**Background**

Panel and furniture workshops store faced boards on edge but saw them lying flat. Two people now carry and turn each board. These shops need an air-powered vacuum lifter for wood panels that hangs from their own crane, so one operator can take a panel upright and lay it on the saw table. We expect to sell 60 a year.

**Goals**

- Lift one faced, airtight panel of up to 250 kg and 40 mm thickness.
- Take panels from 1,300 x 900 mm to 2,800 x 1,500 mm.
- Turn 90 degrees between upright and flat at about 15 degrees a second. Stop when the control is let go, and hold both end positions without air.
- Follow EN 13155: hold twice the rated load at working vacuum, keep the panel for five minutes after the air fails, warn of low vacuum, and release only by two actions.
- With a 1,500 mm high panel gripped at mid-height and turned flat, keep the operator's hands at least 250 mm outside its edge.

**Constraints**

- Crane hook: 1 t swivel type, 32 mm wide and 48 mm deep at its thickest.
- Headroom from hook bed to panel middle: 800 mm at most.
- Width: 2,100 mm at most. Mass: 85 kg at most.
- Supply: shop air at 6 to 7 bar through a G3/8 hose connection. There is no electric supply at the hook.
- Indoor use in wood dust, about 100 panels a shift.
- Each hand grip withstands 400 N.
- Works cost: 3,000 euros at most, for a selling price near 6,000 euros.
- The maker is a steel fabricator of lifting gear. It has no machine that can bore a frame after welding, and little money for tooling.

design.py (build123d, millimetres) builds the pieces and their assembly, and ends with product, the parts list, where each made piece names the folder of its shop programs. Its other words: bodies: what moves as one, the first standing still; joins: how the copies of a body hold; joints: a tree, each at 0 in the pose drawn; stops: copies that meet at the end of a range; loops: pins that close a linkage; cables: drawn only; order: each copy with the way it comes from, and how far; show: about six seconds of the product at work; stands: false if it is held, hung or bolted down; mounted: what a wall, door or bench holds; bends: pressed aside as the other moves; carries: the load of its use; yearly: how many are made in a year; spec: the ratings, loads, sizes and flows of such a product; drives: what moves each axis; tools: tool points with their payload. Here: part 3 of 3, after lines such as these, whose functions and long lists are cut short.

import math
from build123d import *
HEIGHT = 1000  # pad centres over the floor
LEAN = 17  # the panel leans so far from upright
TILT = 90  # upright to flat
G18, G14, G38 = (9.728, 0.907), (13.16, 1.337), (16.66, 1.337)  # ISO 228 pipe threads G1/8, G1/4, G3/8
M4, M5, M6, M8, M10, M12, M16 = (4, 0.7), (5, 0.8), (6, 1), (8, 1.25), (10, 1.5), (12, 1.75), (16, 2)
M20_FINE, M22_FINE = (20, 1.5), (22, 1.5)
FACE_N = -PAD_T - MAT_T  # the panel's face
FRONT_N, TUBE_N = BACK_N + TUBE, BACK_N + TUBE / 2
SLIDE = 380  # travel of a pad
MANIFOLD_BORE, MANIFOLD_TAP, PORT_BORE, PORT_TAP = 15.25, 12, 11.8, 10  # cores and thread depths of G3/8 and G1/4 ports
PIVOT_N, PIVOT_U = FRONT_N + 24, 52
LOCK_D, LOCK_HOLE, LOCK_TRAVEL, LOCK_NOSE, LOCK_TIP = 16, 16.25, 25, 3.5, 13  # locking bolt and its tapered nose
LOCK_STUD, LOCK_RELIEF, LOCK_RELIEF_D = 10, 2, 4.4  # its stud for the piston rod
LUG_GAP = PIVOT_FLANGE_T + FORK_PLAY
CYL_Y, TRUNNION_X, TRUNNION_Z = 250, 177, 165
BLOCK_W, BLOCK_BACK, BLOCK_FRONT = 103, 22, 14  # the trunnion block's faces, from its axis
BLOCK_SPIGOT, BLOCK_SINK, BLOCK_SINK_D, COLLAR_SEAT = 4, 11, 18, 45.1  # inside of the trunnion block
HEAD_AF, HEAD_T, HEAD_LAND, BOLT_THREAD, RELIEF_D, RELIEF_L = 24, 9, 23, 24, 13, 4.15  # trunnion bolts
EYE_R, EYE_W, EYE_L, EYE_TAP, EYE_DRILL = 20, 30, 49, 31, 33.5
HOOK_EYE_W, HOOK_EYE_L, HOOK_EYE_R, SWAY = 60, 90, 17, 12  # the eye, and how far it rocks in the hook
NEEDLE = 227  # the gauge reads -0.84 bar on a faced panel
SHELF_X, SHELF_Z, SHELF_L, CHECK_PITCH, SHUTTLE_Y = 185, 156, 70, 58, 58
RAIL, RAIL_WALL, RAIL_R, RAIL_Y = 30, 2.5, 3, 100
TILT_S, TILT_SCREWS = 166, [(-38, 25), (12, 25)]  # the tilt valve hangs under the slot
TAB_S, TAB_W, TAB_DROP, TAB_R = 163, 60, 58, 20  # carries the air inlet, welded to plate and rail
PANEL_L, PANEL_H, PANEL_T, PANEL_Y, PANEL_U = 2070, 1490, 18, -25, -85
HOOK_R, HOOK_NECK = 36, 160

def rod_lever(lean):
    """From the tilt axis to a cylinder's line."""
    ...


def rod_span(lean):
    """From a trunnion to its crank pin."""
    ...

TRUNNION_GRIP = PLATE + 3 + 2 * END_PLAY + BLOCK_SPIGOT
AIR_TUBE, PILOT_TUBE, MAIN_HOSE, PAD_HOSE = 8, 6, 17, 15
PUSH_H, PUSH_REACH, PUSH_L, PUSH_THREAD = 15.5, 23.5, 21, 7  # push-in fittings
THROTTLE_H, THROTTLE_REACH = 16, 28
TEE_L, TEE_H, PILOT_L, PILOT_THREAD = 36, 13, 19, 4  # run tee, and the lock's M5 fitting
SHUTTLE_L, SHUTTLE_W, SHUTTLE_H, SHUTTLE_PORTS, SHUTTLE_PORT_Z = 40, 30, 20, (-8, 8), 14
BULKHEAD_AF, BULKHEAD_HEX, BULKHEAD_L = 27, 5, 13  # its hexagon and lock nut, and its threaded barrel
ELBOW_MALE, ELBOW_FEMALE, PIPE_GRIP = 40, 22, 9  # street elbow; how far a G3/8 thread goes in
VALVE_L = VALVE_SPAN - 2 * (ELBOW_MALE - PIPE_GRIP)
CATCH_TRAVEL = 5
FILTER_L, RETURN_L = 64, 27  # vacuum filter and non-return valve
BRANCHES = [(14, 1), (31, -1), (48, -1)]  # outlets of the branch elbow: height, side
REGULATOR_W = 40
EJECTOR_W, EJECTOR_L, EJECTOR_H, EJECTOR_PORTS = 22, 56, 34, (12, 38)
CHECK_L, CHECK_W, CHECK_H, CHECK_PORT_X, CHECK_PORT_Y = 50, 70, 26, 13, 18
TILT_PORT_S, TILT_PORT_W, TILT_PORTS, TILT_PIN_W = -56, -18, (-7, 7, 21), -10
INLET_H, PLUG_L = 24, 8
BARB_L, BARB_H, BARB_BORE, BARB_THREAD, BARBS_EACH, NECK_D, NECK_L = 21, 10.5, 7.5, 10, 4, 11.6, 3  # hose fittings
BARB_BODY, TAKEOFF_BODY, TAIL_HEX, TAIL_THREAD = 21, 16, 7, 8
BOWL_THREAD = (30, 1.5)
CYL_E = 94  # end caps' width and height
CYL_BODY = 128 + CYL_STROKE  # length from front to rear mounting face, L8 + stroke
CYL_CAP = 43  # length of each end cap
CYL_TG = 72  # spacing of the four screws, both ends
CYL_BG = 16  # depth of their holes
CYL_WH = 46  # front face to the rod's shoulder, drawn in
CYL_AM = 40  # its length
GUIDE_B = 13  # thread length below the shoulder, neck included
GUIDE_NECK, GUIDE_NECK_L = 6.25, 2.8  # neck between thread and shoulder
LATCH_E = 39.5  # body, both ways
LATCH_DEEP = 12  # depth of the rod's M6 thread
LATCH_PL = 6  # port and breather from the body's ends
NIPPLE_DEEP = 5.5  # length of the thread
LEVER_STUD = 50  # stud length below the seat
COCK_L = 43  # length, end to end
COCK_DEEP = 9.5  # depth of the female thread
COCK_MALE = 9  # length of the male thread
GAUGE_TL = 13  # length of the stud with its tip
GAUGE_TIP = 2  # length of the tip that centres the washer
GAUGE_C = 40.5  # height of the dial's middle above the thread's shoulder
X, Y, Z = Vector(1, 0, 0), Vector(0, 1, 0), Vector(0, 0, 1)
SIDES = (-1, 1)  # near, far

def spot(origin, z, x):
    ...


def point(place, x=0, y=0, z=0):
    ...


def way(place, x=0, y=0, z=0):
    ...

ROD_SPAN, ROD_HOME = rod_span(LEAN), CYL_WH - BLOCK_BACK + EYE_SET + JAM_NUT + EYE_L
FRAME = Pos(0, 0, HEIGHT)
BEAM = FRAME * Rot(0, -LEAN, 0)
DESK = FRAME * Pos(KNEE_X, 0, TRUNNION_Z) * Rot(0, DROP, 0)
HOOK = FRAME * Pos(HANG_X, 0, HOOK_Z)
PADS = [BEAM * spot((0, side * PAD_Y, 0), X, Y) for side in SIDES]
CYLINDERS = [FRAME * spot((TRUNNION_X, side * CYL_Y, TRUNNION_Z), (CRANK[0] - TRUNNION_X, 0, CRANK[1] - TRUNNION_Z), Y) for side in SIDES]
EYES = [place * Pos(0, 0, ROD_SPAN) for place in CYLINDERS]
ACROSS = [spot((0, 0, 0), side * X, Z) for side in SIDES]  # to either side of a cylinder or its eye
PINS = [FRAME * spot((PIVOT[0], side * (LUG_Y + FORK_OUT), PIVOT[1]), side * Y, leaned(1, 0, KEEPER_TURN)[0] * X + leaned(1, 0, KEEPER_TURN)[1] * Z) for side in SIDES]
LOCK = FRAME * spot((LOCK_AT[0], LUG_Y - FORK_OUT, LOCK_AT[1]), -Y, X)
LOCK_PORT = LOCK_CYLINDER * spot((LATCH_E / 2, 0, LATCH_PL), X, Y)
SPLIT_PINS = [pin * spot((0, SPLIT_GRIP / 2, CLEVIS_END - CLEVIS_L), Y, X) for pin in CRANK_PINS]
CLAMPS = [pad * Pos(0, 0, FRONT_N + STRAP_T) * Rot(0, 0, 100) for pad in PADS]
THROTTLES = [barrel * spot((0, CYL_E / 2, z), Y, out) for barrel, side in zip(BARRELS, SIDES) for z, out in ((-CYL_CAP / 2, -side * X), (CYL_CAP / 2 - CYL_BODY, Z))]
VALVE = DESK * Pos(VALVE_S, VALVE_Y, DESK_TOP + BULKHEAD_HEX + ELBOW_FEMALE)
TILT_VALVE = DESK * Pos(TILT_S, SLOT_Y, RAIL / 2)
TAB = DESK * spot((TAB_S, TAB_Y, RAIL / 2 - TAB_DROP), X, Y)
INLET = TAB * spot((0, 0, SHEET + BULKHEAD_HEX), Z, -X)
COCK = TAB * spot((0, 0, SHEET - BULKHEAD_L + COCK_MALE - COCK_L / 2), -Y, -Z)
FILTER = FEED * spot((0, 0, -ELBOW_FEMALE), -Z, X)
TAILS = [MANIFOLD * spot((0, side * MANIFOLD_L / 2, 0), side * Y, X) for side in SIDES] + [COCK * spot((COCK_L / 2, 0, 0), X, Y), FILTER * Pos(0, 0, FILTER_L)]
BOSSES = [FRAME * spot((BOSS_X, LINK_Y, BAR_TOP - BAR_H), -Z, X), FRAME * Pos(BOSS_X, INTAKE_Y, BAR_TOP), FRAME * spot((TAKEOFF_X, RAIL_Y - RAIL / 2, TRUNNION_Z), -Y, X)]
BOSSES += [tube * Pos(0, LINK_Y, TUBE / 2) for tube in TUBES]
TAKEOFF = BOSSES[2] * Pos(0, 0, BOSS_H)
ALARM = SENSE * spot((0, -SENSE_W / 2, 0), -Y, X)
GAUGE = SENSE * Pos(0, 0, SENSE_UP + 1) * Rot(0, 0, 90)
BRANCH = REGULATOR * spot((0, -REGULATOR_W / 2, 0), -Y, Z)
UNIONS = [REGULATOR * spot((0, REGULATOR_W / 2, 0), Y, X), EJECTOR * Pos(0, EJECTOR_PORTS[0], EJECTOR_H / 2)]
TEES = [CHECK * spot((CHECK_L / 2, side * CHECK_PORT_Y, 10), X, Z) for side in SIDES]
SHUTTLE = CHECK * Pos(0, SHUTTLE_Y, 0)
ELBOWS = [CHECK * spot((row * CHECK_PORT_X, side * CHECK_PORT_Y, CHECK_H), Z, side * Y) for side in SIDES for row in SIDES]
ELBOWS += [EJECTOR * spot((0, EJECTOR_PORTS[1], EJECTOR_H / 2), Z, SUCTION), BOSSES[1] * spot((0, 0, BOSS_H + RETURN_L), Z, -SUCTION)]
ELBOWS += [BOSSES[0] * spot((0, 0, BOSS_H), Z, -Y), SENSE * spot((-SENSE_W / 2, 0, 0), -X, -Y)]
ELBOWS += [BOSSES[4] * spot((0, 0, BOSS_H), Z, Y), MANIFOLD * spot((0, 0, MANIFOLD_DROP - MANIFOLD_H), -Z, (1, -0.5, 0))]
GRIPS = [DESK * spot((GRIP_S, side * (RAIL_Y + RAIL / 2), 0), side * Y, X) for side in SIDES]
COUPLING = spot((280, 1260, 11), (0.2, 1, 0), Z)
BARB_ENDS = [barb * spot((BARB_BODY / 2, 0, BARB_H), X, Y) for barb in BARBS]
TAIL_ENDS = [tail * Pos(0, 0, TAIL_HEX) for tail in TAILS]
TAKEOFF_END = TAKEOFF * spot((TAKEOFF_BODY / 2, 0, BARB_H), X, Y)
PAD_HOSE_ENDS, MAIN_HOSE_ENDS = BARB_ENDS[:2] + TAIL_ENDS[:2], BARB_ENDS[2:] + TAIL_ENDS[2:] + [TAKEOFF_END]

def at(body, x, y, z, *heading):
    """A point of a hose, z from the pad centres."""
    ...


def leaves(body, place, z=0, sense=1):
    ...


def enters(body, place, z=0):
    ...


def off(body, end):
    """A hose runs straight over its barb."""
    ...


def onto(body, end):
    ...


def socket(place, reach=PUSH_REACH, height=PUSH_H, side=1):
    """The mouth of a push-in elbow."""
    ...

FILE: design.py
def under(side, lane, *xs):
    """A tube tied under a rail."""
    return [at("frame", x, side * RAIL_Y + lane * (AIR_TUBE + 0.2), TRUNNION_Z - RAIL / 2 - AIR_TUBE / 2 - 0.5, math.copysign(1, xs[-1] - xs[0]), 0, 0) for x in xs]


def coil(body, spine, radius, turns, start=0.0):
    """A tube wound about a curve, from the angle start (0 is on top)."""
    line, steps = Edge.make_spline([Vector(p) for p in spine]), round(abs(turns) * 6)

    def on(t):
        ahead, turn = line.tangent_at(t), math.radians(start + 360 * turns * t)
        across = ahead.cross(Z).normalized()
        return line.position_at(t) + (across.cross(ahead) * math.cos(turn) + across * math.sin(turn)) * radius

    ticks = [k / steps for k in range(steps + 1)]
    return [at(body, *on(t), *(on(min(t + 1e-4, 1)) - on(max(t - 1e-4, 0))).normalized()) for t in ticks]


def floor(x, y, *heading, z=MAIN_HOSE / 2):
    return at("crane", x, y, z - HEIGHT, *heading)


def air(*through, d=AIR_TUBE):
    return {"d": d, "finish": "#2f5fc4 plastic", "through": list(through)}


def hose(d, *through):
    return {"d": d, "finish": "#a9b4b4 plastic", "through": list(through)}


def on_beam(n, y, u, *heading):
    return ["beam", point(BEAM, n, y, u), *([way(BEAM, *heading)] if heading else [])]


def on_desk(s, y, w, *heading):
    return ["frame", point(DESK, s, y, w), *([way(DESK, *heading)] if heading else [])]


TILT_MOUTHS = [TILT_VALVE * spot((TILT_PORT_S, y, TILT_PORT_W), -X, Y) for y in TILT_PORTS]
BRANCH_MOUTHS = [socket(BRANCH, height=z, side=side) for z, side in BRANCHES]
CYLINDER_MOUTHS = [socket(place, THROTTLE_REACH, THROTTLE_H) for place in THROTTLES]
TEE_MOUTHS = [socket(place, PUSH_L, TEE_H) for place in TEES]
SHUTTLE_MOUTHS = [SHUTTLE * spot((end * SHUTTLE_L / 2, y, SHUTTLE_PORT_Z), end * X, Y) for end, y in ((1, SHUTTLE_PORTS[1]), (1, SHUTTLE_PORTS[0]), (-1, 0))]

# The only supply is compressed air, 6 to 7 bar, about 250 litres a minute; the alarm has a battery in its own case, and there is no wiring.
# Inlet: grey hose, cock under the control plate, blue tube round the far rail, filter-regulator, branch elbow.
# Tilt: branch elbow, 5/3 lever valve, two tubes, run tees, pilot check valve, four tubes, throttle elbows, cylinders. Let go, the lever vents both pilots and the check valve shuts.
#   The throttles meter the air in as well as out, so an empty chamber fills slowly: a rated panel turns about 20 degrees in its first second from upright.
# Lock: run tees, shuttle valve, lock cylinder. The tilt lever draws the bolt back, either way; let go, the spring sends it home with the panel upright or flat.
# Vacuum: branch elbow, ejector, non-return valve, reserve, vented valve, filter, manifold, pads. No valve lies between the manifold and a pad.
# Reserve: crossbar and rails, link tube, beam ring, 6.35 litres. With the supply gone it holds 250 kg upright twice over for 5 minutes,
#   at the 0.8 litres a minute that the leak test allows on a faced panel; raw board is porous, and is not for this lifter.
# Gauge and alarm: a tube from the manifold to the gauge block, so both sense the pads, past valve and filter.
# Blow gun: branch elbow, spiral tube, lead with a self-sealing coupling.
# The supply hose goes on from its coils on the floor to the shop's air main
CABLES = [
    hose(MAIN_HOSE, *off("frame", TAIL_ENDS[2]), at("frame", 985, 60, -5), at("frame", 850, 80, -156), at("crane", 720, 130, -377), at("crane", 590, 200, -597), at("crane", 375, 300, -790),
         floor(275, 340, z=70), floor(430, 265, 1, 0, 0), floor(800, 420), floor(980, 660), floor(720, 775), floor(510, 540, z=28), floor(680, 440, z=28), floor(870, 620, z=28), floor(760, 720, z=28), floor(600, 600)),
    air(leaves("frame", socket(INLET, height=INLET_H)), on_desk(TAB_S + 22, -2, -46), on_desk(110, -14, -46), on_desk(50, 62, -38), *under(1, -0.5, 1065, 1053),
        at("frame", 1031, 80, 149), *coil("frame", [(1010, RAIL_Y, TRUNNION_Z), (459, RAIL_Y, TRUNNION_Z)], 26, 2.5, -85), at("frame", 385, 134, 166), at("frame", 315, 122, 170),
        *coil("frame", [(271, 146, 196), (159, 146, 196)], 25, -5, 180), at("frame", 140, 176, 186), at("frame", 104, 164, 194), at("frame", 66, 138, 192), at("frame", 40, 95, 204), enters("frame", UNIONS[0], PUSH_L)),
    air(leaves("frame", BRANCH_MOUTHS[0]), at("frame", 48, -10, 286), at("frame", 76, 44, 296), enters("frame", UNIONS[1], PUSH_L)),
    air(leaves("frame", socket(ELBOWS[4])), enters("frame", socket(ELBOWS[5]))),
    air(leaves("frame", socket(ELBOWS[6])), at("frame", 66, -34, 112), on_beam(48, -26, 84), enters("beam", socket(ELBOWS[8]))),
    air(leaves("beam", socket(ELBOWS[9])), on_beam(98, -134, -100), on_beam(84, -132, -20), on_beam(80, -130, 30), at("frame", 46, -132, 118), at("frame", 42, -132, 180), enters("frame", socket(ELBOWS[7]))),
    *[air(leaves("frame", TEE_MOUTHS[k]), *bow, enters("frame", SHUTTLE_MOUTHS[k]), d=PILOT_TUBE)
      for k, bow in enumerate(([at("frame", 250, 0, 222), at("frame", 286, 46, 200), at("frame", 258, 66, 176)], [at("frame", 242, 27, 210), at("frame", 260, 43, 190)]))],
    air(leaves("frame", SHUTTLE_MOUTHS[2]), at("frame", 139, 66, 146, 0, 0.4, -1), enters("frame", LOCK_PORT, PILOT_L), d=PILOT_TUBE),
    air(leaves("frame", BRANCH_MOUTHS[2]), at("frame", 42, -68, 160), at("frame", 85, -70, 132, 1, 0, 0), at("frame", 150, -85, 138), *under(-1, -1, 250, 335, 660), at("frame", 850, -108, 130), *under(-1, -1, 1030, 1050),
        on_desk(35, -88, -24), enters("frame", TILT_MOUTHS[0])),
    *[air(leaves("frame", TILT_MOUTHS[1 + k]), on_desk(35, -72 + 15 * k, -22), *under(-1, k, 1040, 660, 335), at("frame", *bow), enters("frame", TEES[1 - k], TEE_L)) for k, bow in enumerate(((292, -46, 128), (284, -56, 154)))],
    *[air(leaves("frame", socket(ELBOWS[2 * k])), at("frame", *bow), enters(barrel, CYLINDER_MOUTHS[2 * k])) for k, bow, barrel in ((0, (250, -145, 205), "near barrel"), (1, (210, 135, 235), "far barrel"))],
    *[air(leaves("frame", socket(ELBOWS[2 * k + 1])), at("frame", 232, side * 105, 190), at("frame", 268, side * 190, 190), at(barrel, 280, side * 228, 275), enters(barrel, CYLINDER_MOUTHS[2 * k + 1]))
      for k, side, barrel in ((0, -1, "near barrel"), (1, 1, "far barrel"))],
    hose(MAIN_HOSE, *off("frame", TAKEOFF_END), at("frame", 1020, 50, 158), on_desk(35, 42, -8), *onto("frame", BARB_ENDS[3])),
    hose(MAIN_HOSE, *off("frame", BARB_ENDS[2]), at("frame", 960, 10, 174), at("frame", 810, 10, 106), at("frame", 612, 20, -12), at("frame", 393, 110, -81), at("beam", 170, 110, -85), *onto("beam", TAIL_ENDS[3])),
    *[hose(PAD_HOSE, *off("beam", TAIL_ENDS[k]), on_beam(48, side * 225, -108), at("beam", 112, side * 335, -125), at(pad, 118, side * 510, -205), *onto(pad, BARB_ENDS[k])) for k, side, pad in ((0, -1, "near pad"), (1, 1, "far pad"))],
    air(leaves("frame", BRANCH_MOUTHS[1]), at("frame", 85, -30, 130, 1, 0.5, 0), at("frame", 225, 45, 128), *coil("frame", [(313, 50, 90), (285, -20, 10), (255, -110, -20), (210, -200, 5), (178, -290, 45)], 26, 20 - 1 / 3, 120),
        *[on_beam(*p) for p in ((120, -296, 58), (56, -262, 74), (8, -232, 56), (6, -190, -45), (10, -150, -112), (62, -150, -150))], at("frame", 210, -180, -206), at("frame", 342, -120, -268), at("frame", 462, -40, -265),
        at("crane", 450, 70, -390), at("crane", 375, 320, -610), at("crane", 295, 680, -830), floor(250, 1100, 0.1, 1, 0, z=AIR_TUBE / 2), enters("crane", COUPLING * Rot(180, 0, 0))),
]

# ---- Pieces

ORANGE, YELLOW_ZINC = "#e2531f paint", "#b9b06a zinc steel"
S235, S355, C45 = "mild steel S235", "structural steel S355", "steel C45"


def made(name, material, finish, **more):
    return {name: {"folder": name.lower().replace(" ", "_"), "material": material, "finish": finish, **more}}


def unit(name, material, finish, grams, *threads, **more):
    return {"bought": name, "material": material, "finish": finish, "grams": grams, **({"threads": list(threads)} if threads else {}), **more}


def male(size, start, end):
    return {"male": True, "d": size[0], "pitch": size[1], "from": list(start), "to": list(end)}


def female(size, start, end):
    return {**male(size, start, end), "male": False}


def stub(size, length, top=0):
    return male(size, (0, 0, top), (0, 0, -length))


def port(size, mouth, inward, depth):
    return female(size, mouth, Vector(mouth) + inward * depth)


CYLINDER = "ISO air cylinder 80 x 160, magnetic piston, cushioned, 3016 N at 6 bar"
HOOK_UNIT = "crane bottom block with swivel hook, 1 t"
LOCK_UNIT = "compact air cylinder 25 x 25, single-acting, its spring drives the rod out, inside thread M6, pulls 220 N at 6 bar"
LEVER = "adjustable clamping lever M12 x 50, lever 92 mm, zinc"
AIR_COCK = "mini ball valve G3/8, male to female, T handle, 15 bar"
VACUUM_VALVE = "vented ball valve G3/8 with latching lever, vacuum to 10 bar"
LEVER_VALVE = "5/3 hand lever valve, exhaust centre, spring centred, 8 mm push-in ports, 10 bar"
SERVICE_UNIT = "filter-regulator G1/4 with gauge and bracket, 0.5 to 8 bar"
VACUUM_GAUGE = "pressure gauge 63, vacuum -1 to 0 bar, G1/4 below"
BUSH = unit("flanged sintered bush 20 x 26 x 15, flange 32 x 3", "sintered bronze", "bronze", 26.87)  # sold oversize for an H7 seat; drawn as it sits

PIECES = {
    **{k: v for name in ("Crossbar", "Near rail", "Far rail", "Rail end", "Grip tube", "Beam tube", "End bridge", "End plate", "Control plate", "Inlet tab", "Valve shelf", "Port boss", "Pad stop", "Manifold", "Lock sleeve") for k, v in made(name, S235, ORANGE).items()},
    **{k: v for name in ("Outer cheek", "Pivot cheek", "Fork cheek", "Stop block", "Gable", "Pivot lug", "Crank lug") for k, v in made(name, S355, ORANGE).items()},
    **{k: v for name in ("Mounting plate", "Saddle", "Saddle key", "Pad spacer", "Keeper") for k, v in made(name, S235, YELLOW_ZINC).items()},
    **made("Clamp strap", S355, YELLOW_ZINC),
    **made("Hanger", S355, "#3b3643 paint"),
    **made("Trunnion bolt", C45, YELLOW_ZINC, threads=[stub(M16, TRUNNION_GRIP + BOLT_THREAD, -TRUNNION_GRIP - RELIEF_L)]),
    **made("Trunnion block", "aluminium 7075-T6", "anodised aluminium", threads=[port(M16, (side * (BLOCK_W / 2 - BLOCK_SPIGOT), 0, 0), -side * X, BOLT_THREAD) for side in SIDES]),
    **made("Rod eye", C45, "zinc steel", threads=[port(M20_FINE, (0, 0, -EYE_L), Z, EYE_TAP)]),
    **made("Lock bolt", "alloy steel 42CrMo4", "blackened steel", threads=[male(M6, (0, 0, LOCK_RELIEF), (0, 0, LOCK_STUD))]),
    **made("Pivot pin", C45, "zinc steel"),
    **made("Gauge block", "aluminium 6061-T6", "anodised aluminium"),
    **made("Pivot bush", "phosphor bronze", "bronze"),
    **made("Guard loop", S355, "zinc steel"),
    **made("Guard post", S235, "zinc steel"),
    **made("Pad plate", "aluminium 6061-T6", "#b0b5bb paint"),
    **made("Pad seal", "rubber NBR", "black rubber"),
    **made("Friction mat", "rubber NBR", "black rubber"),
    **made("Rubber buffer", "rubber NBR", "black rubber"),
    "Cylinder body": unit(CYLINDER, "aluminium", "anodised aluminium", 2800,
                          *[port(M10, (a * CYL_TG / 2, b * CYL_TG / 2, z), inward, CYL_BG) for a in SIDES for b in SIDES for z, inward in ((0, -Z), (-CYL_BODY, Z))],
                          *[port(G38, (0, CYL_E / 2, z), -Y, 10) for z in (-CYL_CAP / 2, CYL_CAP / 2 - CYL_BODY)]),
    "Cylinder rod": unit(CYLINDER, "chromed steel C45", "chrome", 1350, male(M20_FINE, (0, 0, CYL_WH), (0, 0, CYL_WH + CYL_AM))),
    "Throttle elbow": unit("dual flow control elbow G3/8, 8 mm tube, meter-in and meter-out, 10 bar", "brass", "dark grey plastic", 65, stub(G38, PUSH_THREAD)),
    "Check valve": unit("double pilot-operated check valve G1/4, twin outlets, 10 bar", "aluminium", "anodised aluminium", 230,
                        *[port(G14, (a * CHECK_PORT_X, b * CHECK_PORT_Y, CHECK_H), -Z, PUSH_THREAD + 1) for a in SIDES for b in SIDES],
                        *[port(G14, (CHECK_L / 2, side * CHECK_PORT_Y, 10), -X, PUSH_THREAD + 1) for side in SIDES], *[port(M5, (0, side * CHECK_PITCH / 2, 0), Z, 10) for side in SIDES]),
    "Tilt valve body": unit(LEVER_VALVE, "aluminium", "dark grey paint", 240, *[port(M5, (*hole, 0), -Z, 10) for hole in TILT_SCREWS]),
    "Tilt valve lever": unit(LEVER_VALVE, "steel", "black plastic", 15),
    "Regulator": unit(SERVICE_UNIT, "aluminium", "dark grey paint", 260, *[port(G14, (0, side * REGULATOR_W / 2, 0), -side * Y, PUSH_THREAD + 2) for side in SIDES], port(BOWL_THREAD, (0, 0, -18), Z, 8)),
    "Regulator bowl": unit(SERVICE_UNIT, "PC", "clear", 25, stub(BOWL_THREAD, 18, -11)),
    "Ejector": unit("vacuum ejector G1/4, nozzle 1.5 mm, with silencer, -85 kPa, 100 l/min at 5 to 7 bar", "aluminium", "anodised aluminium", 120, *[port(G14, (0, y, EJECTOR_H / 2), -Z, PUSH_THREAD + 1) for y in EJECTOR_PORTS]),
    "Non-return valve": unit("vacuum non-return valve G1/4, male to female", "brass", "nickel", 40, stub(G14, PIPE_GRIP), port(G14, (0, 0, RETURN_L), -Z, PIPE_GRIP)),
    "Vacuum filter": unit("in-line vacuum filter G3/8, clear case, 50 um", "PC", "clear", 60, stub(G38, PIPE_GRIP), port(G38, (0, 0, FILTER_L), -Z, PIPE_GRIP + 1)),
    "Vacuum valve body": unit(VACUUM_VALVE, "brass", "nickel", 130, *[port(G38, (side * VALVE_L / 2, 0, 0), -side * X, PIPE_GRIP + 1) for side in SIDES]),
    "Vacuum valve lever": unit(VACUUM_VALVE, "stainless steel 304", "stainless steel", 45),

    "Vacuum valve catch": unit(VACUUM_VALVE, "acetal (POM)", "#3d78d8 plastic", 3),
    "Cock body": unit(AIR_COCK, "brass", "nickel", 68, male(G38, (-COCK_L / 2, 0, 0), (COCK_MALE - COCK_L / 2, 0, 0)), port(G38, (COCK_L / 2, 0, 0), -X, COCK_DEEP)),
    "Cock handle": unit(AIR_COCK, "aluminium", "black paint", 7),
    "Gauge stem": unit(VACUUM_GAUGE, "brass", "brass", 38, stub(G14, GAUGE_TL - GAUGE_TIP)),
    "Gauge case": unit(VACUUM_GAUGE, S235, "black paint", 77),
    "Gauge dial": unit(VACUUM_GAUGE, "aluminium", "white paint", 3.8),
    "Gauge pointer": unit(VACUUM_GAUGE, "aluminium", "black paint", 0.37),
    "Street elbow": unit("malleable street elbow G3/8, long, galvanised", "cast iron", "zinc steel", 75, male(G38, (ELBOW_MALE - 12, 0, 0), (ELBOW_MALE, 0, 0)), port(G38, (0, 0, -ELBOW_FEMALE), Z, 9.5)),
    "Hose elbow": unit("swivelling barbed crimp elbow G3/8 for hose of 10 mm bore, with sealing ring", "brass", "nickel", 68, stub(G38, BARB_THREAD)),
    "Takeoff elbow": unit("swivelling barbed crimp elbow G1/4 for hose of 10 mm bore, with sealing ring", "brass", "nickel", 45, stub(G14, BARB_THREAD)),
    "Hose tail": unit("swivelling barbed crimp tail G3/8 for hose of 10 mm bore, with sealing ring", "brass", "brass", 34, stub(G38, TAIL_THREAD)),
    "Inlet elbow": unit("female push-in elbow G3/8, 8 mm tube, swivelling, 10 bar", "brass", "nickel", 38, port(G38, (0, 0, 0), Z, PIPE_GRIP)),
    "Push-in elbow": unit("push-in elbow G1/4, 8 mm tube, swivelling, 10 bar", "brass", "#4a6fe0 plastic", 21.6, stub(G14, PUSH_THREAD)),
    "Push-in union": unit("push-in pneumatic fitting G1/4, 8 mm tube, straight, 10 bar", "brass", "nickel", 22.7, stub(G14, PUSH_THREAD)),
    "Branch elbow": unit("three-way push-in branch elbow G1/4, 8 mm tube, swivelling, 10 bar", "brass", "#4a6fe0 plastic", 52, stub(G14, PUSH_THREAD)),
    "Run tee": unit("push-in run tee G1/4, 8 mm tube, 6 mm branch, swivelling, 10 bar", "brass", "#4a6fe0 plastic", 26, stub(G14, PUSH_THREAD)),
    "Pilot union": unit("push-in pneumatic fitting M5, 6 mm tube, straight, 10 bar", "brass", "nickel", 8, stub(M5, PILOT_THREAD)),
    "Shuttle valve": unit("shuttle (OR) valve, 6 mm push-in ports, 10 bar", "aluminium", "anodised aluminium", 50, port(M5, (0, 0, 0), Z, 10)),
    "Bulkhead": unit("bulkhead adapter G3/8, male to female, barrel M22 x 1.5", "brass", "nickel", 48, stub(M22_FINE, BULKHEAD_L),
                     male(G38, (0, 0, BULKHEAD_HEX), (0, 0, BULKHEAD_HEX + PIPE_GRIP - 0.5)), port(G38, (0, 0, -BULKHEAD_L), Z, BARB_THREAD + 1)),
    "Bulkhead nut": unit("bulkhead lock nut M22 x 1.5, 27 across flats", "brass", "nickel", 10, port(M22_FINE, (0, 0, 0), Z, BULKHEAD_HEX)),
    "Drain plug": unit("headless port plug G1/4, hexagon socket 7, thread with sealant", S235, "zinc steel", 8, stub(G14, PORT_TAP)),
    "Port plug": unit("headless port plug G1/8, hexagon socket 5, thread with sealant", S235, "zinc steel", 3.6, stub(G18, PLUG_L)),
    "Air coupling": unit("self-sealing air coupling socket, 8 mm tube, 10 bar", "brass", "nickel", 70),
    "Pad ferrule": unit("crimp ferrule for 15 mm hose", "stainless steel 304", "stainless steel", 6),
    "Main ferrule": unit("crimp ferrule for 17 mm hose", "stainless steel 304", "stainless steel", 7),
    "Cable tie": unit("nylon tie 4.8 x 200, drawn round a square rail", "PA6", "white plastic", 1),
    "Grip": unit("rubber hand grip for 22 mm tube", "rubber", "dark grey rubber", 50),
    "Clamp stud": unit(LEVER, "mild steel", "blackened steel", 79, stub(M12, LEVER_STUD)),
    "Clamp lever": unit(LEVER, "zinc die casting", "black powder coat", 145),
    "Guide screw": unit("shoulder screw 10 x 30, M8, ISO 7379, 12.9", "alloy steel 12.9", "blackened steel", 32.7, stub(M8, GUIDE_B, -GUIDE_NECK_L)),
    "Pad washer": unit("thick washer DIN 7349 M10, 25 x 4, zinc steel", "steel", "zinc steel", 12.7),
    "Lock cylinder": unit(LOCK_UNIT, "aluminium", "anodised aluminium", 190, port(M5, (LATCH_E / 2, 0, LATCH_PL), -X, PILOT_THREAD + 0.5)),
    "Lock rod": unit(LOCK_UNIT, "stainless steel", "stainless steel", 33.3, port(M6, (0, 0, 0), Z, LATCH_DEEP)),
    "Vacuum alarm": unit("battery low-vacuum alarm G1/4, 9 V block, 90 dB, sounds between 5 and 60% vacuum, with test button", "ABS", "black plastic", 160, stub(G14, PIPE_GRIP)),
    "Trunnion bush": BUSH,
    "Eye bush": BUSH,
    "Shim ring": unit("shim ring 20 x 28 x 2, steel, DIN 988", "steel", "steel", 4.7),
    "Crank pin": unit("clevis pin ISO2341 B 20 x 80, 5 mm cross hole, zinc-plated", "free-cutting steel", "zinc steel", 222),
    "Split pin": unit("opened split pin ISO1234 5 x 32, in 20 mm pin, zinc-plated steel", "mild steel", "zinc steel", 5.7, set=True),
    "Grease nipple": unit("grease nipple M6, DIN 71412 A, straight", "zinc steel", "zinc steel", 3.1, stub(M6, NIPPLE_DEEP)),
    "Hook block": unit(HOOK_UNIT, "steel", "#96323c paint", 4200),
    "Hook": unit(HOOK_UNIT, "steel", "#d4552e paint", 2200),
    "Hook latch": unit("safety latch for a 1 t hook", "steel", "blackened steel", 40),
    "Panel": unit("melamine-faced chipboard 2070 x 1490 x 18", "MDF", "#e4dac6 paint", 39000, prop=True),
    # Screws in tapped holes, the jam nuts and the locking bolt's stud get thread locker; the other nuts lock themselves
    # Pipe threads of metal in metal are made up with anaerobic pipe sealant, which also holds gauge and elbows as they are turned
    # The plastic threads, at both ends of the vacuum filter and on the alarm's stem, get PTFE tape and no liquid sealant
    **{name: {"bought": size, "finish": "zinc steel"} for name, size in {
        "Latch screw": "ISO4762 M4x20", "Latch nut": "ISO10511 M4", "Guard screw": "ISO4762 M8x16", "Keeper screw": "ISO4762 M6x16", "Crank washer": "ISO7089 M20", "Lock screw": "ISO4762 M4x75",
        "Cylinder screw": "ISO4762 M10x40", "Jam nut": "ISO4035 M20x1.5", "Pad screw": "ISO10642 M10x45", "Pad nut": "ISO7040 M10",
        "Button screw": "ISO7380 M5x12", "Unit screw": "ISO4762 M5x12", "Ejector screw": "ISO4762 M5x30", "Block screw": "ISO4762 M5x40"}.items()},
    **{name: {"bought": size, "finish": "blackened steel"} for name, size in {"Hanger bolt": "ISO4017 M16x55", "Hanger washer": "ISO7089 M16", "Hanger nut": "ISO7040 M16"}.items()},
}


# ---- Bodies, joins and joints


def every(name, count, first=1):
    return [f"{name}-{k}" for k in range(first, first + count)]


def one(*names):
    return [f"{name}-1" for name in names]


def share(k, **counts):
    """The copies of the near (0) or far (1) side."""
    return [copy for name, count in counts.items() for copy in every(name.replace("_", " "), count, 1 + k * count)]


def both(**counts):
    return share(0, **counts) + share(1, **counts)


def joined(kind, *pairs):
    return [[a, b, kind] for these, those in pairs for a in these for b in those]


def joint(name, kind, on, moves, place, axis, reach=None, **more):
    return {"name": name, "type": kind, "on": on, "moves": moves, "at": point(place), "axis": way(place, *axis), **({"range": reach} if reach else {}), **more}


ENDS = list(enumerate(("near", "far")))
RAILS = one("Near rail", "Far rail")
LOCK_IN = LOCK_TRAVEL - LUG_GAP
BODIES = {
    "crane": one("Hook block", "Air coupling"),  # all that stands still: the coupling lies on the floor at its lead's end
    "hook": one("Hook", "Hook latch", "Latch screw", "Latch nut"),
    "frame": one("Crossbar", "Gable", "Hanger", "Valve shelf", "End plate", "Control plate", "Inlet tab", "Guard loop", "Guard post", "Guard screw",
                 "Lock sleeve", "Lock cylinder", "Pilot union", "Shuttle valve", "Gauge block", "Vacuum alarm", "Cock body",
                 "Vacuum valve body", "Takeoff elbow", "Inlet elbow", "Tilt valve body", "Check valve", "Regulator", "Regulator bowl", "Branch elbow", "Ejector", "Non-return valve",
                 "Gauge stem", "Gauge case", "Gauge dial") + RAILS
    + both(Outer_cheek=1, Pivot_cheek=1, Fork_cheek=1, Stop_block=1, Rail_end=1, Grip_tube=1, Grip=1, Pivot_pin=1, Shim_ring=1, Keeper=1, Keeper_screw=2, Grease_nipple=1, Trunnion_bush=2,
           Hanger_bolt=1, Hanger_washer=1, Hanger_nut=1, Street_elbow=1, Button_screw=1, Ejector_screw=1, Block_screw=1, Lock_screw=1, Run_tee=1)
    + every("Port boss", 3) + every("Bulkhead", 3) + every("Bulkhead nut", 3) + every("Unit screw", 5) + every("Hose elbow", 2, 3) + every("Push-in union", 2) + every("Push-in elbow", 8)
    + every("Cable tie", 3) + every("Main ferrule", 3) + ["Main ferrule-5", "Hose tail-3"],
    "beam": one("Manifold", "Vacuum filter", "Drain plug", "Panel") + both(Beam_tube=1, End_bridge=1, Pad_stop=1, Pivot_lug=1, Crank_lug=2, Pivot_bush=2, Crank_pin=1, Crank_washer=1, Split_pin=1, Hose_tail=1)
    + every("Shim ring", 4, 3) + every("Port boss", 2, 4) + every("Push-in elbow", 2, 9) + every("Pad ferrule", 2, 3) + ["Street elbow-3", "Hose tail-4", "Main ferrule-4"],
    "lock": one("Lock bolt", "Lock rod"), "vacuum lever": one("Vacuum valve lever"), "catch": one("Vacuum valve catch"), "tilt lever": one("Tilt valve lever"), "inlet handle": one("Cock handle"), "needle": one("Gauge pointer"),
}
JOINS = joined("weld",  # MAG; the seams of crossbar, rails and beam ring are airtight
               (one("Crossbar"), RAILS + one("Gable") + every("Port boss", 2) + both(Outer_cheek=1, Pivot_cheek=1, Fork_cheek=1)), (RAILS, one("Valve shelf")), (one("Far rail"), ["Port boss-3"]),
               (both(Rail_end=1), one("End plate", "Control plate")), (one("Control plate"), one("Inlet tab", "End plate")),
               (one("Inlet tab"), ["Rail end-2"]), (one("Lock sleeve"), ["Fork cheek-2"]), (one("Guard post"), one("Guard loop")),
               (both(Beam_tube=1), both(End_bridge=1, Pivot_lug=1)), (one("Beam tube"), one("Manifold") + both(Crank_lug=2) + ["Port boss-4"]), (["Beam tube-2"], both(Pad_stop=1) + ["Port boss-5"]))
JOINS += [[f"Pad ferrule-{k}", fitting, "crimp"] for k, fitting in enumerate(every("Hose elbow", 2) + every("Hose tail", 2), 1)]
JOINS += [[f"Main ferrule-{k}", fitting, "crimp"] for k, fitting in enumerate(every("Hose elbow", 2, 3) + every("Hose tail", 2, 3) + one("Takeoff elbow"), 1)]
JOINS += joined("tie", (RAILS[:1], every("Cable tie", 2)), (RAILS[1:], ["Cable tie-3"]))
JOINTS = [
    joint("swivel", "hinge", "crane", "hook", HOOK, Z),
    joint("sway", "hinge", "hook", "frame", HOOK * Pos(0, 0, -HOOK_R), X, [-SWAY, SWAY], holds_by="load", slack=True),  # the hanger's eye in the hook's bed; it also rocks fore and aft there
    joint("tilt", "hinge", "frame", "beam", BEAM * Pos(PIVOT_N, 0, PIVOT_U), -Y, [-LEAN, TILT - LEAN]),
    joint("tilt lock", "slide", "frame", "lock", LOCK, -Z, [-LUG_GAP, LOCK_IN], after={"tilt": -LEAN}),
    joint("tilt valve", "hinge", "frame", "tilt lever", TILT_VALVE * Pos(0, 0, TILT_PIN_W), Y, [-15, 15], holds_by="hand"),  # the valve's own spring centres it
    joint("vacuum valve", "hinge", "frame", "vacuum lever", VALVE, -Z, [0, 90], after={"valve catch": CATCH_TRAVEL}),
    joint("valve catch", "slide", "vacuum lever", "catch", VALVE * Pos(18, 0, 31), X, [0, CATCH_TRAVEL], holds_by="hand"),  # the valve's own spring sends it into the notch
    joint("air cock", "hinge", "frame", "inlet handle", COCK, -Z, [0, 90]),
    joint("vacuum gauge", "hinge", "frame", "needle", GAUGE * Pos(0, 0, GAUGE_C), Y, [NEEDLE - 270, NEEDLE], holds_by="load"),  # the vacuum sets it against the gauge's own spring tube
]
STOPS = [{"joint": "tilt", "at": end, "between": one("Pivot lug", "Stop block")} for end in (-LEAN, TILT - LEAN)]
for k, end in ENDS:
    BODIES |= {
        f"{end} barrel": share(k, Cylinder_body=1, Trunnion_block=1, Cylinder_screw=4, Trunnion_bolt=2, Throttle_elbow=2),
        f"{end} rod": share(k, Cylinder_rod=1, Rod_eye=1, Jam_nut=1, Eye_bush=2),
        f"{end} pad": share(k, Pad_plate=1, Pad_seal=1, Friction_mat=1, Port_plug=2, Pad_screw=4, Pad_spacer=4, Rubber_buffer=4, Pad_washer=4, Pad_nut=4, Mounting_plate=1, Saddle=1, Saddle_key=1, Clamp_strap=1, Guide_screw=2, Hose_elbow=1, Pad_ferrule=1),
        f"{end} lever": share(k, Clamp_stud=1, Clamp_lever=1),
    }
    JOINS += joined("weld", (share(k, Stop_block=1), share(k, Pivot_cheek=1, Fork_cheek=1)), (share(k, Rail_end=1), RAILS[k:k + 1] + share(k, Grip_tube=1)), (share(k, Saddle=1), share(k, Mounting_plate=1, Saddle_key=1)))
    JOINS += joined("press", (share(k, Pivot_lug=1), share(k, Pivot_bush=2)), (share(k, Rod_eye=1), share(k, Eye_bush=2)), (share(k, Grip_tube=1), share(k, Grip=1)),
                    (share(k, Outer_cheek=1), [f"Trunnion bush-{1 + 3 * k}"]), (share(k, Pivot_cheek=1), [f"Trunnion bush-{2 + k}"]))
    JOINS += joined("glue", (share(k, Pad_plate=1), share(k, Friction_mat=1))) + joined("overmould", (share(k, Pad_seal=1), share(k, Pad_plate=1)))
    JOINTS += [
        joint(f"{end} trunnion", "hinge", "frame", f"{end} barrel", CYLINDERS[k], X),
        joint(f"{end} stroke", "slide", f"{end} barrel", f"{end} rod", CYLINDERS[k], Z, [rod_span(TILT) - ROD_SPAN, rod_span(0) - ROD_SPAN]),
        joint(f"{end} slide", "slide", "beam", f"{end} pad", PADS[k] * Pos(0, 0, TUBE_N), -SIDES[k] * X, [0, SLIDE], after={f"{end} clamp": 180}, holds_by=share(k, Clamp_strap=1) + one("Beam tube")),
        joint(f"{end} clamp", "screw", f"{end} pad", f"{end} lever", CLAMPS[k], Z, [0, 5040], pitch=M12[1], comes_out=True),
    ]
    STOPS += [{"joint": f"{end} slide", "at": 0, "between": share(k, Saddle_key=1, End_bridge=1)}, {"joint": f"{end} slide", "at": SLIDE, "between": share(k, Saddle=1, Pad_stop=1)}]


# ---- Order of assembly


def put(copies, place=None, source=Z, travel=60):
    """The copies come from that direction of the place."""
    return {"put": [copies] if isinstance(copies, str) else copies, **({"from": way(place, *source), "travel": travel} if place is not None else {})}


def each(name, places, source=Z, travel=60, first=1):
    return [put(f"{name}-{k}", place, source, travel) for k, place in enumerate(places, first)]


def group(name, steps, *arrival):
    return [{"group": name, "steps": steps}, put(f"@{name}", *arrival)]


WELD_FRAME = [put("Crossbar-1")]
WELD_BEAM = [put(both(Beam_tube=1)), put(both(Pivot_lug=1), BEAM, X, 120), put(both(Crank_lug=2), BEAM, X - Z, 100), put(both(Pad_stop=1), BEAM, -X), put("Manifold-1", BEAM, -Z, 80), *each("Port boss", BOSSES[3:], first=4)]
FIT_PIVOTS, FIT_CYLINDERS, FIT_PADS = [], [], []
for k, end in ENDS:
    out, slant = SIDES[k] * Y, (X + Z).normalized() * 8
    WELD_FRAME += group(f"{end} fork", [put(share(k, Pivot_cheek=1)), put(share(k, Stop_block=1), FRAME, -out), put(share(k, Fork_cheek=1), FRAME, -out)], FRAME, X - Z, 150)
    WELD_FRAME += [put(share(k, Outer_cheek=1), FRAME, out), put(RAILS[k], FRAME, X), put(share(k, Rail_end=1), DESK, X), put(share(k, Grip_tube=1), FRAME, out)]
    WELD_BEAM += [put(share(k, End_bridge=1), BEAM, out)]
    FIT_PIVOTS += [put(share(k, Pivot_pin=1), PINS[k], Z, 70), {"put": share(k, Keeper=1), "path": [list(slant), list(out * 40)]}, put(share(k, Keeper_screw=2, Grease_nipple=1), PINS[k], Z, 30)]
    FIT_CYLINDERS += group(f"{end} cylinder", [
        put(share(k, Cylinder_body=1, Cylinder_rod=1)), put(share(k, Trunnion_block=1), CYLINDERS[k], Z, 260), put(share(k, Cylinder_screw=4, Jam_nut=1), CYLINDERS[k], Z, 60),
        *group(f"{end} eye", [put(share(k, Rod_eye=1)), *each("Eye bush", [EYES[k] * side for side in ACROSS], Z, 30, 1 + 2 * k)], CYLINDERS[k], Z, 40)], CYLINDERS[k], -Z, 320)
    FIT_CYLINDERS += [{"put": [f"Trunnion bolt-{1 + 2 * k + n}"], "path": [list(side * Y * 47), [0, 0, 120]]} for n, side in enumerate(SIDES)]
    FIT_CYLINDERS += [put(share(k, Crank_pin=1), FRAME, out, 80), *[put(f"Shim ring-{k + n}", FRAME, -out, 20) for n in (3, 5)], put(share(k, Crank_washer=1), FRAME, -out, 20), put(share(k, Split_pin=1), SPLIT_PINS[k], Z, 35)]
    FIT_PADS += group(f"{end} pad", [
        put(share(k, Pad_plate=1)), put(share(k, Pad_seal=1), PADS[k]), put(share(k, Pad_screw=4), PADS[k], -Z), put(share(k, Pad_spacer=4), PADS[k]), put(share(k, Rubber_buffer=4), PADS[k]),
        *group(f"{end} carrier", [put(share(k, Saddle=1)), put(share(k, Saddle_key=1), PADS[k]), put(share(k, Mounting_plate=1), PADS[k], -Z)], PADS[k]),
        put(share(k, Pad_washer=4), PADS[k]), put(share(k, Pad_nut=4), PADS[k]), put(share(k, Friction_mat=1), PADS[k], -Z),
        put(share(k, Port_plug=2, Hose_elbow=1), PADS[k])], PADS[k], -Z, 100)
    FIT_PADS += [put(share(k, Clamp_strap=1), PADS[k]), put(share(k, Guide_screw=2), PADS[k]), put(share(k, Clamp_stud=1, Clamp_lever=1), PADS[k])]
WELD_FRAME += [put("Lock sleeve-1", LOCK, Z, 20), put("End plate-1", DESK, X), put("Gable-1", FRAME), put("Valve shelf-1", FRAME), *each("Port boss", BOSSES[:3]),
               *group("desk", [put("Control plate-1"), put("Inlet tab-1", DESK, -Z)], DESK, Z, 120)]
ORDER = [
    *WELD_FRAME,
    *each("Trunnion bush", [place * out for place in CYLINDERS for out in ACROSS], -Z, 30),
    *group("beam", WELD_BEAM + [put(f"Pivot bush-{1 + n}", BEAM, SIDES[n % 2] * Y, 20) for n in range(4)], FRAME, -X, 220),
    put(both(Shim_ring=1), FRAME, 1.5 * Z - X, 80), *FIT_PIVOTS,
    *group("lock", [put(one("Lock cylinder", "Lock rod")), put("Lock bolt-1", LOCK, -Z, 20), put("Pilot union-1", LOCK_PORT, Z, 10)], LOCK, Z, 75), put(both(Lock_screw=1), LOCK, Z, 80),
    *FIT_CYLINDERS, *each("Throttle elbow", THROTTLES, Z, 20), *FIT_PADS,
    put("Hanger-1", FRAME, -X), put(both(Hanger_bolt=1), FRAME, -X), put(both(Hanger_washer=1), FRAME, X), put(both(Hanger_nut=1), FRAME, X),
    *group("instruments", [put("Gauge block-1"), put("Vacuum alarm-1", ALARM, Z, 12), put(one("Gauge stem", "Gauge case", "Gauge dial", "Gauge pointer"), FRAME)], FRAME, -X, 100), put(both(Block_screw=1), FRAME, -X),
    put("Ejector-1", FRAME, -X), put(both(Ejector_screw=1), FRAME, -X), put(one("Regulator", "Regulator bowl"), FRAME, -X), put(every("Unit screw", 2, 4), FRAME, -X),
    put(one("Check valve", "Shuttle valve"), FRAME), put(every("Unit screw", 3), FRAME, -Z), put("Non-return valve-1", FRAME), put("Drain plug-1", BOSSES[3], Z, 20),
    *each("Push-in union", UNIONS, Z, 20), *each("Push-in elbow", ELBOWS, Z, 10), *each("Run tee", TEES, Z, 20), put("Branch elbow-1", BRANCH, Z, 20), put("Takeoff elbow-1", TAKEOFF, Z, 20),
    *group("valve", [put(one("Vacuum valve body", "Vacuum valve lever", "Vacuum valve catch")), put("Street elbow-1", DESK, -X), put("Street elbow-2", DESK, X), put(every("Bulkhead", 2), DESK, -Z)], DESK),
    put(every("Bulkhead nut", 2), DESK, -Z), put(every("Hose elbow", 2, 3), DESK, -Z), put(one("Tilt valve body", "Tilt valve lever"), DESK, -Z), put(both(Button_screw=1), DESK),
    *group("guard", [put("Guard post-1"), put("Guard loop-1", DESK)], DESK), put("Guard screw-1", DESK, -Z),
    put("Bulkhead-3", TAB, Z, 20), put("Bulkhead nut-3", TAB, -Z, 20), put(one("Cock body", "Cock handle"), COCK, X, 20), put("Inlet elbow-1", INLET, Z, 20),
    put("Street elbow-3", BEAM, X, 20), put("Vacuum filter-1", FILTER), *each("Hose tail", TAILS, Z, 20), *each("Grip", GRIPS, Z, 110),
    *each("Pad ferrule", PAD_HOSE_ENDS, Z, 25), *each("Main ferrule", MAIN_HOSE_ENDS, Z, 25), {"put": every("Cable tie", 3), "in_place": "tied"}, put("Air coupling-1", FRAME),
    {"put": one("Hook", "Hook block"), "turn": {"at": point(HOOK), "axis": [0, 1, 0], "angle": 145}, "from": [0, 0, 1], "travel": 200}, put("Hook latch-1", FRAME, -Y), put("Latch screw-1", FRAME, Y), put("Latch nut-1", FRAME, -Y),
    put("Panel-1", BEAM, -X),
]

RATED_KG, PUSH, LOCK_PULL = 250, 3016, 220  # payload; newtons of a tilt cylinder and of the lock's at 6 bar
TILT_TORQUE = 2 * PUSH * rod_lever(0) / 1000
product = {
    "name": "Air-powered tilting vacuum lifter for wood panels, 250 kg",
    "yearly": 60,
    "pieces": PIECES,
    "bodies": BODIES,
    "joins": JOINS,
    "joints": JOINTS,
    "stops": STOPS,
    "bends": [[seal, "Panel-1"] for seal in both(Pad_seal=1)],
    "loops": [{"between": [f"{end} rod", "beam"], "at": point(EYES[k]), "axis": [0, 1, 0]} for k, end in ENDS],
    # Rated at 6 bar and the shortest lever (upright): 1.25 times the moment of 250 kg that is 18 thick, 1.15 times at 40; peak at 7 bar. The pilot check valve is the brake
    "drives": [{"joint": "tilt", "by": one("Cylinder body", "Cylinder rod"), "rated": round(TILT_TORQUE), "peak": round(TILT_TORQUE * 7 / 6), "speed": 15, "brake": True},
               {"joint": "tilt lock", "by": one("Lock cylinder", "Lock rod"), "rated": LOCK_PULL, "peak": round(LOCK_PULL * 7 / 6), "speed": 200}],
    "tools": [{"on": f"Pad plate-{k + 1}", "at": point(PADS[k], 0, 0, FACE_N - PANEL_T / 2), "payload_kg": RATED_KG / 2} for k, end in ENDS],
    "carries": [{"on": both(Pad_plate=1), "newtons": round(RATED_KG * 9.81)}],
    "cables": CABLES,
    "order": ORDER,
    "show": [
        {"move": {"tilt valve": -15, "tilt lock": -LUG_GAP}, "seconds": 0.2},
        {"move": {"tilt": -LEAN}, "seconds": 0.7},
        {"move": {"tilt valve": 0, "tilt lock": LOCK_IN}, "seconds": 0.2},
        {"move": {"swivel": -30}, "seconds": 0.7},
        {"move": {"tilt valve": 15, "tilt lock": -LUG_GAP}, "seconds": 0.2},
        {"move": {"tilt": TILT - LEAN, "swivel": 0}, "seconds": 2.4},
        {"move": {"tilt valve": 0, "tilt lock": LOCK_IN, "valve catch": CATCH_TRAVEL}, "seconds": 0.3},
        {"move": {"vacuum valve": 90, "vacuum gauge": NEEDLE}, "seconds": 0.4},
        {"move": {"near clamp": 180, "far clamp": 180}, "seconds": 0.4},
        {"move": {"near slide": 250, "far slide": 250}, "seconds": 1},
        {"move": {"near clamp": 0, "far clamp": 0}, "seconds": 0.4},
    ],
    "stands": False,
    "mounted": one("Hook block"),  # it hangs on the crane's rope
    "spec": {
        "grams": 76600,
        "work": [{"drive": "near stroke", "by": "fluid", "out": "tilt", "travel": TILT, "newtons": RATED_KG * 9.81 * (PIVOT_N - FACE_N + PANEL_T / 2) / 2, "rated": PUSH}],  # each cylinder bears half
        "loads": [{"in": "Cylinder body-1", "bar": 7}, {"on": "Grip tube-1", "newtons": 400}, {"on": "Guard loop-1", "newtons": 150, "way": [0, 1, 0]}, {"on": "Inlet tab-1", "newtons": 300, "way": way(TAB, z=-1)}],
        "mates": [["Cock body-1", "G3/8"]],
        "flows": [
            {"of": "air", "bar": 7, "in": point(TAIL_ENDS[2], z=BARB_L - 2), "out": point(socket(INLET, height=INLET_H), z=-4), "open": {"air cock": 0}, "shut": {"air cock": 90}, "bore": 5},
            {"of": "air", "bar": 0.8, "in": point(BARB_ENDS[2], z=BARB_L - 2), "out": point(BARB_ENDS[3], z=BARB_L - 2), "open": {"vacuum valve": 0}, "shut": {"vacuum valve": 90}, "bore": 7},
            *[{"of": "air", "bar": 0.8, "in": point(TAIL_ENDS[k], z=BARB_L - 2), "out": point(TAIL_ENDS[3], z=BARB_L - 2), "bore": 7} for k, end in ENDS],
        ],
    },
}
